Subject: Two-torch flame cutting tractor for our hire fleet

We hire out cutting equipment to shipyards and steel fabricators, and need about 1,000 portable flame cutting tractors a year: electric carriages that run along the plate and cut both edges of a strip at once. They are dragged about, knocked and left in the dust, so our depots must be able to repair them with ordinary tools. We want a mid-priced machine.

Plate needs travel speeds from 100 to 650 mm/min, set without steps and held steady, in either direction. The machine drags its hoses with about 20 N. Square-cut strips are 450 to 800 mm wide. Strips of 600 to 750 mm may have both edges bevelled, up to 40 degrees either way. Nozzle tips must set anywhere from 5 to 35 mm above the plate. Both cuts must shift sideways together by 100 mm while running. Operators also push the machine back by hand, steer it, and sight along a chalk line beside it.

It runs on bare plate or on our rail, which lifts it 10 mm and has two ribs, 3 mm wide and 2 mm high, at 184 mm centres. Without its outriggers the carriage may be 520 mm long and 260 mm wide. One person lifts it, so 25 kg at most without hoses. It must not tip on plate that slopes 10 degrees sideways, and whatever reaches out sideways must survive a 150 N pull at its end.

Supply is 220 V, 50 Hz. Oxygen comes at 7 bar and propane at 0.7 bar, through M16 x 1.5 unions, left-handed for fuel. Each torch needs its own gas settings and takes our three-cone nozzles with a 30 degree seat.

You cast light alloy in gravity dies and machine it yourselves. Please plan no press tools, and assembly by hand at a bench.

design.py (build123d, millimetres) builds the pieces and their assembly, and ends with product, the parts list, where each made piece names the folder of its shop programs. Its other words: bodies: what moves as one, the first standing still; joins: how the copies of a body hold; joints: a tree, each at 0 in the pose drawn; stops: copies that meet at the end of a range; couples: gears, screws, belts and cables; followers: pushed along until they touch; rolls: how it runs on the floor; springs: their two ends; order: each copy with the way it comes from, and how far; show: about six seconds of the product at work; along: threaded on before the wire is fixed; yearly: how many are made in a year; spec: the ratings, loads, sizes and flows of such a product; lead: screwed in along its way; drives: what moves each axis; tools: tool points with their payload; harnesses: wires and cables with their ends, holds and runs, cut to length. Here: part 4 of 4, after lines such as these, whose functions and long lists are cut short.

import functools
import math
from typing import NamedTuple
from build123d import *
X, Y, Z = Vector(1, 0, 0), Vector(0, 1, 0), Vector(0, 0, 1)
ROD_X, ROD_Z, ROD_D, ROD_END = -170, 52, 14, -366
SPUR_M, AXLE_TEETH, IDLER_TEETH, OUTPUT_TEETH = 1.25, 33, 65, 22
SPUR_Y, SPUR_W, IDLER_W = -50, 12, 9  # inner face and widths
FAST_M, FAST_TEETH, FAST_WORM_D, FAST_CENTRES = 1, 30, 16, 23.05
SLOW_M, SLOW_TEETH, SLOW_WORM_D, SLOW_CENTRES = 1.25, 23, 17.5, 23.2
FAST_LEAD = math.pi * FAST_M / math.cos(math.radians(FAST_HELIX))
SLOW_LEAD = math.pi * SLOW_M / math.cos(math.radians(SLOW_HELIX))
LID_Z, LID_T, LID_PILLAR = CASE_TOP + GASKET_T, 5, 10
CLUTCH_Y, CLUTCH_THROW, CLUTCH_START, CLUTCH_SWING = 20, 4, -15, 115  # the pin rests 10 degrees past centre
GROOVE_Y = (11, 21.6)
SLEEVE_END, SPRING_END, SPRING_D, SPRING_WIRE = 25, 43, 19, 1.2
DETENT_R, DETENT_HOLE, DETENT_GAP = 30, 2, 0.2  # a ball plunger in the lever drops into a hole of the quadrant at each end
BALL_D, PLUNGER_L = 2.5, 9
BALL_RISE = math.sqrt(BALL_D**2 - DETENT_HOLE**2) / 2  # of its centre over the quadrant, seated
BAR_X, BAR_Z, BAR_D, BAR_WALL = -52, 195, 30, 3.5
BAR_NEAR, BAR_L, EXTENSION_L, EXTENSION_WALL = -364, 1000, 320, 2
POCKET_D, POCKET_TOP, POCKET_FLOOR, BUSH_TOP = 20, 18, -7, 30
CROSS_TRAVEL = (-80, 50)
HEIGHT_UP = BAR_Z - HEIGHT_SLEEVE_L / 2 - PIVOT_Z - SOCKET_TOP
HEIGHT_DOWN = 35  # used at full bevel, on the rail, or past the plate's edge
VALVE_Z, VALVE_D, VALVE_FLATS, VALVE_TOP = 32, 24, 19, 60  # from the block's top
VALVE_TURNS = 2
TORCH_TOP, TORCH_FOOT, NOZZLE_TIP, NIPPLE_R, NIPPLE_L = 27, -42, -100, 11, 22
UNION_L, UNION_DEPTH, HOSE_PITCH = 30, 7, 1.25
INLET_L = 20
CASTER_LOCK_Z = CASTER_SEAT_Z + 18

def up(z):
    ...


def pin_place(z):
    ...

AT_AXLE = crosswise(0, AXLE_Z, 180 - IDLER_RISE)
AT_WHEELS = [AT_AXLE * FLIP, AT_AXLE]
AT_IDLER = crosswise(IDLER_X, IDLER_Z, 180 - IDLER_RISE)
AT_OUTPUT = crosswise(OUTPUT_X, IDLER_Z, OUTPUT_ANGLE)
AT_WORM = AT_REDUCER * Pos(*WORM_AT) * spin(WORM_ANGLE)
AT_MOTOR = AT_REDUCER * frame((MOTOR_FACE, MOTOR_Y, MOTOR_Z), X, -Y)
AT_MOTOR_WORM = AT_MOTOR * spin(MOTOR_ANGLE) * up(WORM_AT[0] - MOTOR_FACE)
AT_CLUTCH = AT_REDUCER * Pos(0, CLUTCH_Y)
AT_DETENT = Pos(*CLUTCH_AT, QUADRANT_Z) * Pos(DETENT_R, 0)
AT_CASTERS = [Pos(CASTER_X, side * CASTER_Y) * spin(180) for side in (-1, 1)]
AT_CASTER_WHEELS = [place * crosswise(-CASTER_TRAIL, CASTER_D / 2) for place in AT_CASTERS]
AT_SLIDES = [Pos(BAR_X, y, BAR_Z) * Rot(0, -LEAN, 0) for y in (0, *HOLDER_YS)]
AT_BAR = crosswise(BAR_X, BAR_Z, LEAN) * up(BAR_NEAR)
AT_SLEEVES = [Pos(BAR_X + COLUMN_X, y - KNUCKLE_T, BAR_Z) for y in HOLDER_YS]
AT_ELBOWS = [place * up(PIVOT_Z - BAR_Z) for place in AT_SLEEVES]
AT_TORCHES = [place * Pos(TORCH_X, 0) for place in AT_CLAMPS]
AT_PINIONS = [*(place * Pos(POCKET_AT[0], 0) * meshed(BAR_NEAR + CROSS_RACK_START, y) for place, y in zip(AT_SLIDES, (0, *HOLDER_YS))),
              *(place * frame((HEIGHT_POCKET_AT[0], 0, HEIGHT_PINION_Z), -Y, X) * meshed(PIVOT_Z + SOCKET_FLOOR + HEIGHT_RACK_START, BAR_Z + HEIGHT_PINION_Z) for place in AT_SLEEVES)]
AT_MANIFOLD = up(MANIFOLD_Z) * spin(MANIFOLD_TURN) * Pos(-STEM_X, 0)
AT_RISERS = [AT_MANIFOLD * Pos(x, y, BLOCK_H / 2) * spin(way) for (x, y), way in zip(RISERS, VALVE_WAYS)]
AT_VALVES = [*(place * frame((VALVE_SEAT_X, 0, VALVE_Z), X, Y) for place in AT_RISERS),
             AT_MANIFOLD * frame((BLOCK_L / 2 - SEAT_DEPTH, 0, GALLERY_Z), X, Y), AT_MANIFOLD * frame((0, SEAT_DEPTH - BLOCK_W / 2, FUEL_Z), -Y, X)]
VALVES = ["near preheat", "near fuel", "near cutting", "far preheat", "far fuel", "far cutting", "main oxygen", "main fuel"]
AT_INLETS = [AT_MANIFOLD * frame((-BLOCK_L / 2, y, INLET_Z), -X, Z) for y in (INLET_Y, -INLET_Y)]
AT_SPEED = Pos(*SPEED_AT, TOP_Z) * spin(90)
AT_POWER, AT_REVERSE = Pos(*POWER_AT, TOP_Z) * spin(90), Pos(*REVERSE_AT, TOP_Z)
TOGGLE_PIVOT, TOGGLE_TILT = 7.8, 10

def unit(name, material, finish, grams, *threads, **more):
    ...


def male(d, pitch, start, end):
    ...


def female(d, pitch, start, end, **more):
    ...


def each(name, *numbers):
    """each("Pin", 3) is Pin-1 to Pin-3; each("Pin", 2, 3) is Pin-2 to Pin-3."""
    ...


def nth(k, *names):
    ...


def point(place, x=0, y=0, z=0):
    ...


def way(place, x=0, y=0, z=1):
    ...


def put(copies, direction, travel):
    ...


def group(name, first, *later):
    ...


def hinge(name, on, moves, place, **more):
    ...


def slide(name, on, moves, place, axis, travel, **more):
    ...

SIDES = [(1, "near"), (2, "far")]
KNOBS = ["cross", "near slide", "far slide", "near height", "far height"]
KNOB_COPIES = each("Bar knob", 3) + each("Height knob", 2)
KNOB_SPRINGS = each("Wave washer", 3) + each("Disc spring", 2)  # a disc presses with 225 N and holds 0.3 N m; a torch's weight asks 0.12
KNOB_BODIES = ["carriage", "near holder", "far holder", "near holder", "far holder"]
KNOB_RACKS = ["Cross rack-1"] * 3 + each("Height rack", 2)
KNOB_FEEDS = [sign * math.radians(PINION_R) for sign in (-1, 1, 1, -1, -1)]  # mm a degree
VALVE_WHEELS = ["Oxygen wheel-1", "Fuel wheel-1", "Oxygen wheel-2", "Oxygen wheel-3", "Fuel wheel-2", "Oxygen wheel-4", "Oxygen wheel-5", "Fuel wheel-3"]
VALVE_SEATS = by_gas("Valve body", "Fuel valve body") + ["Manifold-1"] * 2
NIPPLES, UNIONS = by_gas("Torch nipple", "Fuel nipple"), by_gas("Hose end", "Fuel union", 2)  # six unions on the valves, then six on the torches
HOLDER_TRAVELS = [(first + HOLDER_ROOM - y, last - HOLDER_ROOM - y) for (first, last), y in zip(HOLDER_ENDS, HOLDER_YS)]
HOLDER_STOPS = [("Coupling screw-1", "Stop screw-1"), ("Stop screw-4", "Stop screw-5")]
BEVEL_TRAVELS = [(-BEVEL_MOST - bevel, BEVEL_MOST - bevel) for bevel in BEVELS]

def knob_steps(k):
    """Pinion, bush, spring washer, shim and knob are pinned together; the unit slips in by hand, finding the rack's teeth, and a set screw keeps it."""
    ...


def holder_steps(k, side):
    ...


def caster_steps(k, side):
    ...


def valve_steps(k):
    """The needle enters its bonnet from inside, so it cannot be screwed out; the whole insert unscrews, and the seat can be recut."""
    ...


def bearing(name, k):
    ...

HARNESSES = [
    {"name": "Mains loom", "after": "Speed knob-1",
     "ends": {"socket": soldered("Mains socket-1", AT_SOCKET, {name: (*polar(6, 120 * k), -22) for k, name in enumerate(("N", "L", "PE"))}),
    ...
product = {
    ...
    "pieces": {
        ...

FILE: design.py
        "Nozzle": unit("oxy-fuel cutting nozzle, three-cone seat 30 degrees, bore 1.6", "copper", "copper", 100),
        "Hose end": unit("crimped hose fitting 6 mm with union nut M12 x 1.25", "brass", "brass", 28, female(12, 1.25, -UNION_DEPTH, 0)),
        "Fuel union": unit("crimped hose fitting 6 mm with notched union nut M12 x 1.25 left-hand", "brass", "brass", 28, female(12, 1.25, -UNION_DEPTH, 0, left=True)),
        "Oxygen hose end": unit("crimped hose fitting 8 mm with check valve and union nut M16 x 1.5", "brass", "brass", 45, female(16, 1.5, -UNION_DEPTH, 0)),
        "Fuel hose end": unit("crimped hose fitting 8 mm with check valve and notched union nut M16 x 1.5 left-hand", "brass", "brass", 45, female(16, 1.5, -UNION_DEPTH, 0, left=True)),
        "Mains socket": unit("round flanged panel inlet, 3 pins, 250 V 10 A", "zinc", "nickel", 45, male(24, 1, -10, 0), male(26, 1, 6, 16)),
        "Mains plug": unit("round cable plug with screwed ring and cord grip, 3 contacts, 250 V 10 A", "bakelite", "#3a2622 plastic", 55, female(26, 1, 7, 16)),
        "Socket nut": unit("panel nut M24 x 1", "brass", "nickel", 4, female(24, 1, 0, 3)),
        "Panel nut": unit("panel nut M12 x 1", "brass", "nickel", 1.2, female(12, 1, 0, 2.5)),
        "Lamp nut": unit("panel nut M10 x 0.75", "brass", "nickel", 1.2, female(10, 0.75, 0, 2)),
        "Potentiometer nut": unit("panel nut M8 x 0.75", "brass", "nickel", 1.2, female(8, 0.75, 0, 2.5)),
        "Potentiometer": unit("wirewound potentiometer 24 mm, 22k linear, 2 W 350 V, knurled shaft 20, M8", "zinc steel", "zinc steel", 20, male(8, 0.75, 1, 8)),
        "Potentiometer shaft": unit("wirewound potentiometer 24 mm, 22k linear, 2 W 350 V, knurled shaft 20, M8", "aluminium", "aluminium", 2),
        "Speed knob": unit("fluted control knob for shaft 6 mm knurled, 20 x 22, skirt 27, black", "ABS", "black plastic", 8),
        "Power switch": unit("bat-handle toggle switch, two poles, on-off, DPST, bush 12, 10 A 250 V", "thermoset plastic", "black plastic", 24, male(12, 1, 0.5, 12)),
        "Power switch lever": unit("bat-handle toggle switch, two poles, on-off, DPST, bush 12, 10 A 250 V", "brass", "black plastic", 5.5),
        "Reversing switch": unit("bat-handle toggle switch, two poles, on-off-on, DPDT, bush 12, 10 A 250 V", "thermoset plastic", "black plastic", 25, male(12, 1, 0.5, 12)),
        "Reversing switch lever": unit("bat-handle toggle switch, two poles, on-off-on, DPDT, bush 12, 10 A 250 V", "brass", "black plastic", 5.5),
        "Fuse holder": unit("panel fuse holder M12 with fuse 5 x 20, T 0.8 A 250 V", "thermoset plastic", "grey plastic", 7, male(12, 1, -12, 0)),
        "Lamp": unit("panel indicator lamp 10 mm, neon, 230 V AC, red", "PC", "red plastic", 10, male(10, 0.75, -28, 0)),
        "Cable clip": unit("nylon P-clip 4 mm, 10 wide, M4, black", "pa6", "black plastic", 0.65, flexible=True),
    },
    "bodies": {
        "carriage": ["Body-1"],
        "axle": ["Axle-1", "Axle gear-1", "Axle gear key-1", *(c for k in (1, 2) for c in nth(k, "Axle bearing inner ring", "Drive wheel", "Wheel key", "Wheel washer", "Wheel nut"))],
        "idler": ["Idler gear-1", "Idler bush-1"],
        "output shaft": [*nth(1, "Output shaft", "Output gear", "Output gear key", "Clutch key", "Clutch spring"), *each("Output circlip", 2), *each("Output bearing inner ring", 2)],
        "clutch sleeve": ["Clutch sleeve-1"],
        "slow wheel": ["Slow worm wheel-1"],
        "worm shaft": [*nth(1, "Worm shaft", "Fast worm wheel", "Worm wheel pin"), *each("Worm bearing inner ring", 2)],
        "rotor": nth(1, "Motor shaft", "Motor worm", "Motor worm pin"),
        "clutch lever": nth(1, "Clutch shaft", "Clutch pin", "Clutch clip", "Clutch lever", "Lever pin", "Detent plunger"),
        "detent ball": ["Detent ball-1"],
        **{side + " caster": nth(k, "Caster fork", "Caster stem", "Caster pin", "Caster clip") for k, side in SIDES},
        **{side + " caster wheel": nth(k, "Caster wheel") for k, side in SIDES},
        "crossbar": [*nth(1, "Crossbar", "Cross rack", "Bar coupling", "Bar extension", "Coupling screw", "Counterweight", "Counterweight screw"), *each("Cross rack screw", 5), *each("Stop screw", 5)],
        **{side + " holder": [*nth(k, "Holder slide", "Height sleeve", "Knuckle screw"), *each("Friction screw", 2 * k + 1, 2 * k + 2), f"Friction screw-{6 + k}",
                              *nth(1 + k, "Pinion bush", "Bush lock screw", "Wave washer"), *nth(3 + k, "Pinion bush", "Bush lock screw"), f"Disc spring-{k}"] for k, side in SIDES},
        **{side + " column": [*nth(k, "Height bar", "Height rack", "Elbow", "Elbow pin", "Wing screw"), *each("Height rack screw", 3 * k - 2, 3 * k), f"Stop screw-{5 + k}"] for k, side in SIDES},
        **{side + " torch": [*nth(k, "Torch clamp", "Bevel pin", "Torch body", "Nozzle", "Nozzle nut", "Torch wing screw"), *NIPPLES[3 * k - 3:3 * k], *UNIONS[3 * k + 3:3 * k + 6]] for k, side in SIDES},
        **{name + " knob": [*nth(k, "Pinion", "Knob pin", "Knob shim"), KNOB_COPIES[k - 1]] for k, name in enumerate(KNOBS, 1)},
        **{name + " needle": [*nth(k, "Valve needle", "Valve nut"), VALVE_WHEELS[k - 1]] for k, name in enumerate(VALVES, 1)},
        "speed knob": ["Potentiometer shaft-1", "Speed knob-1"],
        "power lever": ["Power switch lever-1"],
        "reversing lever": ["Reversing switch lever-1"],
    },
    "joins": [
        *([copy, seat, "press"] for name, seats in (("Axle bearing", ["Body-1"] * 2), ("Axle bearing inner ring", ["Axle-1"] * 2), ("Output bearing", ["Gear case-1"] * 2),
                                                    ("Output bearing inner ring", ["Output shaft-1"] * 2), ("Worm bearing", ["Gear case-1", "Gear lid-1"]),
                                                    ("Lid dowel", ["Gear case-1"] * 2), ("Reducer dowel", ["Gear lid-1"] * 2), ("Knob pin", KNOB_COPIES), ("Elbow pin", each("Elbow", 2)),
                                                    ("Bevel pin", each("Torch clamp", 2))) for copy, seat in zip(each(name, len(seats)), seats)),
        ["Idler stud-1", "Body-1", "press"], ["Idler bush-1", "Idler gear-1", "press"], ["Clutch pin-1", "Clutch shaft-1", "press"], ["Lever pin-1", "Clutch lever-1", "press"],
        ["Worm wheel pin-1", "Fast worm wheel-1", "press"], ["Motor worm pin-1", "Motor worm-1", "press"], ["Bar coupling-1", "Bar extension-1", "press"],
        ["Speed knob-1", "Potentiometer shaft-1", "press"],  # pushed onto the knurl
        ["Motor seal-1", "Gear case-1", "press"],
        ["Data plate-1", "Panel-1", "glue"],  # self-adhesive
        ["Cross slide-1", "Post-1", "clamp"],
        *([*nth(k, "Torch clamp", "Torch body"), "clamp"] for k in (1, 2)),
        *([*nth(k, "Caster stem", "Caster fork"), "weld"] for k in (1, 2)),  # a plug weld from below
        # These are silver brazed, not soft-soldered: in one heat, in a jig that points each valve body by its flats, then pickled and rinsed through the open valve ports
        *([copy, "Manifold-1", "solder"] for copy in (*VALVE_SEATS[:6], *each("Gallery plug", 2), *nth(1, "Manifold stem", "Oxygen inlet", "Fuel inlet"))),
        *([copy, f"Torch body-{k // 3 + 1}", "solder"] for k, copy in enumerate(NIPPLES)),
    ],
    "joints": [
        hinge("travel", "carriage", "axle", AT_AXLE),
        hinge("idler", "carriage", "idler", AT_IDLER * up(SPUR_Y - SPUR_W / 2)),
        hinge("output", "carriage", "output shaft", AT_OUTPUT),
        hinge("slow wheel", "carriage", "slow wheel", AT_OUTPUT),
        hinge("worm shaft", "carriage", "worm shaft", AT_WORM),
        hinge("motor", "carriage", "rotor", AT_MOTOR),
        slide("clutch sleeve", "output shaft", "clutch sleeve", AT_OUTPUT * up(CLUTCH_Y), Y, (0, CLUTCH_Y + CLUTCH_THROW + 2.5 - GROOVE_Y[1])),
        hinge("clutch", "carriage", "clutch lever", AT_CLUTCH * up(LID_Z), range=(0, CLUTCH_SWING), holds_by=["Detent ball-1", "Quadrant-1"]),
        slide("detent", "clutch lever", "detent ball", AT_DETENT * up(BALL_RISE), Z, (0, BALL_D / 2 - BALL_RISE + DETENT_GAP)),
        *(hinge(side + " swivel", "carriage", side + " caster", AT_CASTERS[k - 1] * up(CASTER_LOCK_Z)) for k, side in SIDES),
        *(hinge(side + " caster wheel", side + " caster", side + " caster wheel", AT_CASTER_WHEELS[k - 1]) for k, side in SIDES),
        slide("cross", "carriage", "crossbar", AT_SLIDES[0], Y, CROSS_TRAVEL),
        *(slide(side + " slide", "crossbar", side + " holder", AT_SLIDES[k], Y, HOLDER_TRAVELS[k - 1]) for k, side in SIDES),
        # A torch goes all the way down at full bevel, past the plate's edge, or with the tractor on its rail
        *(slide(side + " height", side + " holder", side + " column", AT_SLEEVES[k - 1], Z, (-HEIGHT_DOWN, HEIGHT_UP)) for k, side in SIDES),
        # The screws across each slide's slit add their friction to the spring washer's
        *(hinge(name + " knob", KNOB_BODIES[k], name + " knob", AT_PINIONS[k] * up(POCKET_TOP), range=sorted(mm / KNOB_FEEDS[k] for mm in travel), holds_by=[KNOB_SPRINGS[k], f"Knob shim-{k + 1}"])
          for k, (name, travel) in enumerate(zip(KNOBS, [CROSS_TRAVEL, *HOLDER_TRAVELS, *[(-HEIGHT_DOWN, HEIGHT_UP)] * 2]))),
        *(hinge(side + " bevel", side + " column", side + " torch", AT_ELBOWS[k - 1] * Rot(0, 90, 0), range=BEVEL_TRAVELS[k - 1], holds_by=nth(k, "Elbow", "Torch clamp")) for k, side in SIDES),
        *({**hinge(name, "carriage", name + " needle", AT_VALVES[k - 1], range=(-360 * VALVE_TURNS, 0), holds_by=nth(k, "Needle seal", "Valve needle")), "type": "screw", "pitch": 1} for k, name in enumerate(VALVES, 1)),
        hinge("speed", "carriage", "speed knob", AT_SPEED, range=(-150, 150)),
        hinge("power", "carriage", "power lever", AT_POWER * pin_place(TOGGLE_PIVOT), range=(-2 * TOGGLE_TILT, 0)),
        hinge("reverse", "carriage", "reversing lever", AT_REVERSE * pin_place(TOGGLE_PIVOT), range=(-2 * TOGGLE_TILT, 0)),
    ],
    "stops": [
        *({"joint": "clutch", "at": at, "between": ["Clutch lever-1", stop]} for at, stop in zip((0, CLUTCH_SWING), each("Lever stop", 2))),
        *({"joint": "cross", "at": at, "between": [stop, "Cross slide-1"]} for at, stop in zip(CROSS_TRAVEL, ("Stop screw-3", "Stop screw-2"))),
        *({"joint": side + " slide", "at": at, "between": [f"Holder slide-{k}", stop]} for k, side in SIDES for at, stop in zip(HOLDER_TRAVELS[k - 1], HOLDER_STOPS[k - 1])),
        *({"joint": side + " height", "at": at, "between": [stop, f"Height sleeve-{k}"]} for k, side in SIDES for at, stop in ((-HEIGHT_DOWN, f"Stop screw-{5 + k}"), (HEIGHT_UP, f"Elbow-{k}"))),
        *({"joint": side + " bevel", "at": at, "between": nth(k, "Bevel pin", "Elbow")} for k, side in SIDES for at in BEVEL_TRAVELS[k - 1]),
        *({"joint": name, "at": -360 * VALVE_TURNS, "between": [f"Valve needle-{k}", VALVE_SEATS[k - 1]]} for k, name in enumerate(VALVES, 1)),
        *({"joint": name, "at": 0, "between": nth(k, "Valve needle", "Bonnet")} for k, name in enumerate(VALVES, 1)),
    ],
    "couples": [  # listed from the axle back to the motor that drives it
        {"follows": "idler", "drive": "travel", "ratio": -AXLE_TEETH / IDLER_TEETH, "between": ["Idler gear-1", "Axle gear-1"]},
        {"follows": "output", "drive": "idler", "ratio": -IDLER_TEETH / OUTPUT_TEETH, "between": ["Output gear-1", "Idler gear-1"]},
        {"follows": "slow wheel", "drive": "output", "ratio": 1, "between": ["Slow worm wheel-1", "Clutch sleeve-1"]},
        {"follows": "worm shaft", "drive": "slow wheel", "ratio": SLOW_TEETH, "between": ["Worm shaft-1", "Slow worm wheel-1"]},
        {"follows": "motor", "drive": "worm shaft", "ratio": FAST_TEETH, "between": ["Motor worm-1", "Fast worm wheel-1"]},
        *({"follows": name, "drive": name + " knob", "ratio": KNOB_FEEDS[k], "between": [KNOB_RACKS[k], f"Pinion-{k + 1}"]} for k, name in enumerate(KNOBS)),
    ],
    "followers": [{"joint": "clutch sleeve", "between": ["Clutch sleeve-1", "Clutch pin-1"], "toward": -1}, {"joint": "detent", "between": ["Detent ball-1", "Quadrant-1"], "toward": -1}],
    "springs": [{"copy": "Clutch spring-1", "from": ["clutch sleeve", point(AT_OUTPUT, z=SLEEVE_END)], "to": ["output shaft", point(AT_OUTPUT, z=SPRING_END)]}],
    "rolls": {"along": X, "wheels": [["travel", *each("Drive wheel", 2)], *([side + " caster wheel", f"Caster wheel-{k}"] for k, side in SIDES)], "driven_by": "travel"},
    # 24 W through 1035:1 at 25% could give 16 N m, but the wheels slip near 1.6. At 2.5 the soft spur flanks carry 390 MPa, and one throated bronze tooth alone 360; its root bears 8
    "drives": [{"joint": "travel", "by": ["Motor-1", "Motor shaft-1"], "rated": 2.5, "peak": 8, "speed": 18, "brake": False}],
    "tools": [{"on": f"Nozzle-{k}", "at": point(AT_TORCHES[k - 1], z=NOZZLE_TIP), "payload_kg": 0.3} for k in (1, 2)],  # a torch carries only its share of the hoses
    "harnesses": HARNESSES,
    "order": [
        {"put": ["Body-1"]},
        put("Idler stud-1", -Y, 60),
        group("idler", "Idler gear-1", put("Idler bush-1", Y, 20)),
        {"put": ["@idler"], "path": [Y * 17, Z * -100]},
        {"put": ["Idler circlip-1"], "path": [Y * 8, Z * -60]},
        group("motor", ["Motor-1", "Motor shaft-1"], put("Motor seal-1", -X, 45), put("Motor worm-1", -X, 40), put("Motor worm pin-1", way(AT_MOTOR_WORM, 0, 1, 0), 20)),
        group("worm shaft", "Worm shaft-1", put("Fast worm wheel-1", Z, 40), put("Worm wheel pin-1", way(AT_WORM, 0, 1, 0), 25)),
        group("clutch shaft", "Clutch shaft-1", put("Clutch pin-1", -Z, 12)),
        group("lid", "Gear lid-1", put(bearing("Worm", 2), -Z, 12), put("@clutch shaft", -Z, 50), put("Clutch clip-1", -X, 12), put(each("Reducer dowel", 2), Z, 15)),
        group("reducer", "Gear case-1", put("Grease nipple-1", -Z, 15), put(bearing("Worm", 1), Z, 80),
              {"put": ["Slow worm wheel-1"], "path": [Y * 5, Z * 70]},
              {"put": ["Clutch sleeve-1"], "path": [Y * 6, Z * 70]},
              put("Clutch spring-1", Y, 40),
              group("output shaft", "Output shaft-1", put("Clutch key-1", way(AT_OUTPUT, 1, 0, 0), 8)),
              put("@output shaft", Y, 125), put(bearing("Output", 1), -Y, 35), put(bearing("Output", 2), Y, 15), put("Output gear key-1", way(AT_OUTPUT, 1, 0, 0), 6),
              put("Output circlip-2", Y, 8),
              {**put("@worm shaft", Z, 75), "lead": SLOW_LEAD, "at": point(AT_WORM)},
              {**put("@motor", X, 50), "lead": FAST_LEAD, "at": point(AT_MOTOR)}, put(each("Motor lock washer", 4), X, 100), put(each("Motor screw", 4), X, 100),
              put(each("Lid dowel", 2), Z, 15), put("Gasket-1", Z, 15), put("@lid", Z, 45), put(each("Lid screw", 4), Z, 20)),
        put("@reducer", -Z, 135), put(each("Reducer screw", 3), Z, 25),
        {"put": ["Output gear-1"], "path": [Y * -24, Z * -70]},
        {"put": ["Output circlip-1"], "path": [Y * -8, Z * -70]},
        {"put": ["Axle gear-1"], "path": [Y * 14, Z * -60]},
        group("axle", "Axle-1", put("Axle gear key-1", way(AT_AXLE, 1, 0, 0), 10)),
        put("@axle", Y, 210),
        *(step for k, place in enumerate(AT_WHEELS, 1) for step in (put(bearing("Axle", k), way(place), 40), put(f"Wheel key-{k}", way(place, 1, 0, 0), 6),
                                                                    *(put(copy, way(place), 30) for copy in nth(k, "Drive wheel", "Wheel washer", "Wheel nut")))),
        *(step for k, side in SIDES for step in caster_steps(k, side)),
        put("Speed board-1", -Z, 60), put(each("Board screw", 3), -Z, 60),
        group("panel", "Panel-1", put(["Mains socket-1", "Fuse holder-1", "Lamp-1", "Panel earth stud-1"], Z, 40),
              put(["Socket nut-1", "Panel nut-3", "Lamp nut-1", "Earth lock washer-2"], -Z, 35), *(put(copy, -Z, 15) for copy in each("Earth nut", 2)),
              put(["Potentiometer-1", "Potentiometer shaft-1"], -Z, 30), put(["Power switch-1", "Power switch lever-1"], -Z, 35), put(["Reversing switch-1", "Reversing switch lever-1"], -Z, 35),
              put(["Potentiometer nut-1", *each("Panel nut", 2)], Z, 35), put("Speed knob-1", Z, 25), put("Data plate-1", Z, 10)),
        put("@panel", Z, 40), put("Quadrant-1", Z, 30), put(each("Panel screw", 6) + each("Lever stop", 2), Z, 20), put("Clutch lever-1", Z, 30), put("Lever pin-1", -Y, 30),
        put(["Detent plunger-1", "Detent ball-1"], Z, 20),
        put(["Cable clip-1", "Earth lock washer-1"], -Z, 70), put(["Clip screw-1", "Earth screw-1"], -Z, 80),
        put("Bottom plate-1", -Z, 30), put(each("Bottom screw", 6), -Z, 20),
        put("Deck-1", Z, 20), put(each("Deck screw", 4), Z, 25), put("Post-1", Z, 20), put(each("Post screw", 4), Z, 35),
        put("Cross slide-1", Z, 110), put("Post clamp screw-1", -Y, 40), put(each("Friction screw", 2), way(AT_SLIDES[0]), 25),
        group("crossbar", "Crossbar-1", put("Cross rack-1", way(AT_BAR, 1, 0, 0), 10), put(each("Cross rack screw", 5), way(AT_BAR, -1, 0, 0), 40)),
        put("@crossbar", Y, 420), put(each("Stop screw", 4), way(AT_BAR, 0, 1, 0), 12), *knob_steps(1),
        *(step for k, side in SIDES for step in holder_steps(k, side)),
        group("extension", "Bar extension-1", put("Bar coupling-1", Y, 30), put("Counterweight-1", -Y, 130), put("Counterweight screw-1", way(AT_BAR, 0, 1, 0), 20)),
        put("@extension", -Y, 40), put(["Coupling screw-1", "Stop screw-5"], way(AT_BAR, 0, 1, 0), 20),
        group("manifold", "Manifold-1", put("Manifold stem-1", -Z, 10), put("Gallery plug-1", way(AT_MANIFOLD, 0, 1, 0), 10), put(["Oxygen inlet-1", "Fuel inlet-1", "Gallery plug-2"], way(AT_INLETS[0]), 15),
              put(VALVE_SEATS[:6], Z, 10), *(step for k in range(1, 9) for step in valve_steps(k))),
        put("@manifold", Z, 60), put("Manifold lock screw-1", X, 15),
        put(UNIONS[:6], Z, 15), *(put(UNIONS[3 * k + 3:3 * k + 6], way(AT_TORCHES[k - 1]), 15) for k in (1, 2)),
        put(["Oxygen hose end-1", "Fuel hose end-1"], way(AT_INLETS[0]), 15),
        put(each("Shield spacer", 2), Y, 15), put("Heat shield-1", Y, 15), put(each("Shield bolt", 2), Y, 35),
        put("Side rod-1", -Y, 30), put("Rod lock screw-1", -Z, 35), put("Rod collar-1", -Y, 210), put("Eye screw-1", -X, 15),
        group("guide", "Guide stem-1", put("Guide nut-1", X, 15), put("Rod collar-2", X, 15), put("Guide screw-1", Z, 15)),
        put("@guide", -Y, 150), put("Mains plug-1", Z, 20),
    ],
    "show": [
        {"move": {"near height knob": -220, "far height knob": -220, "near cutting": -720, "far cutting": -720, "clutch": CLUTCH_SWING}, "seconds": 1},
        {"move": {"cross knob": 500, "near slide knob": -400, "far slide knob": -1500, "near bevel": 25, "far bevel": -20}, "seconds": 1.5},
        {"move": {"cross knob": 0, "near slide knob": 0, "far slide knob": 0, "near bevel": 0, "far bevel": 0}, "seconds": 1.5},
        {"move": {"near height knob": 0, "far height knob": 0, "near cutting": 0, "far cutting": 0, "clutch": 0, "speed": 90}, "seconds": 1},
        {"move": {"travel": 360}, "seconds": 3, "steady": True},
    ],
    "spec": {
        "grams": 20800,
        "loads": [{"on": "Side rod-1", "newtons": 150, "way": X, "at": (ROD_X, ROD_END + 5, ROD_Z)}, {"on": "Bar extension-1", "newtons": 150, "way": X, "at": (BAR_X, BAR_NEAR - EXTENSION_L + 5, BAR_Z)},
                  {"in": "Manifold-1", "bar": 7}],
        "volts": 220, "watts": 55,
        "mates": [["Oxygen inlet-1", "M16x1.5"], ["Fuel inlet-1", "M16x1.5"]],
        "flows": [{"of": "propane" if "fuel" in name else "oxygen", "bar": 0.7 if "fuel" in name else 7, "in": point(AT_INLETS["fuel" in name], z=INLET_L - 5), "out": point(place, z=VALVE_TOP - 3),
                   "open": {name: 0}, "shut": {name: -360 * VALVE_TURNS}} for name, place in zip(VALVES, AT_RISERS)],
    },
}
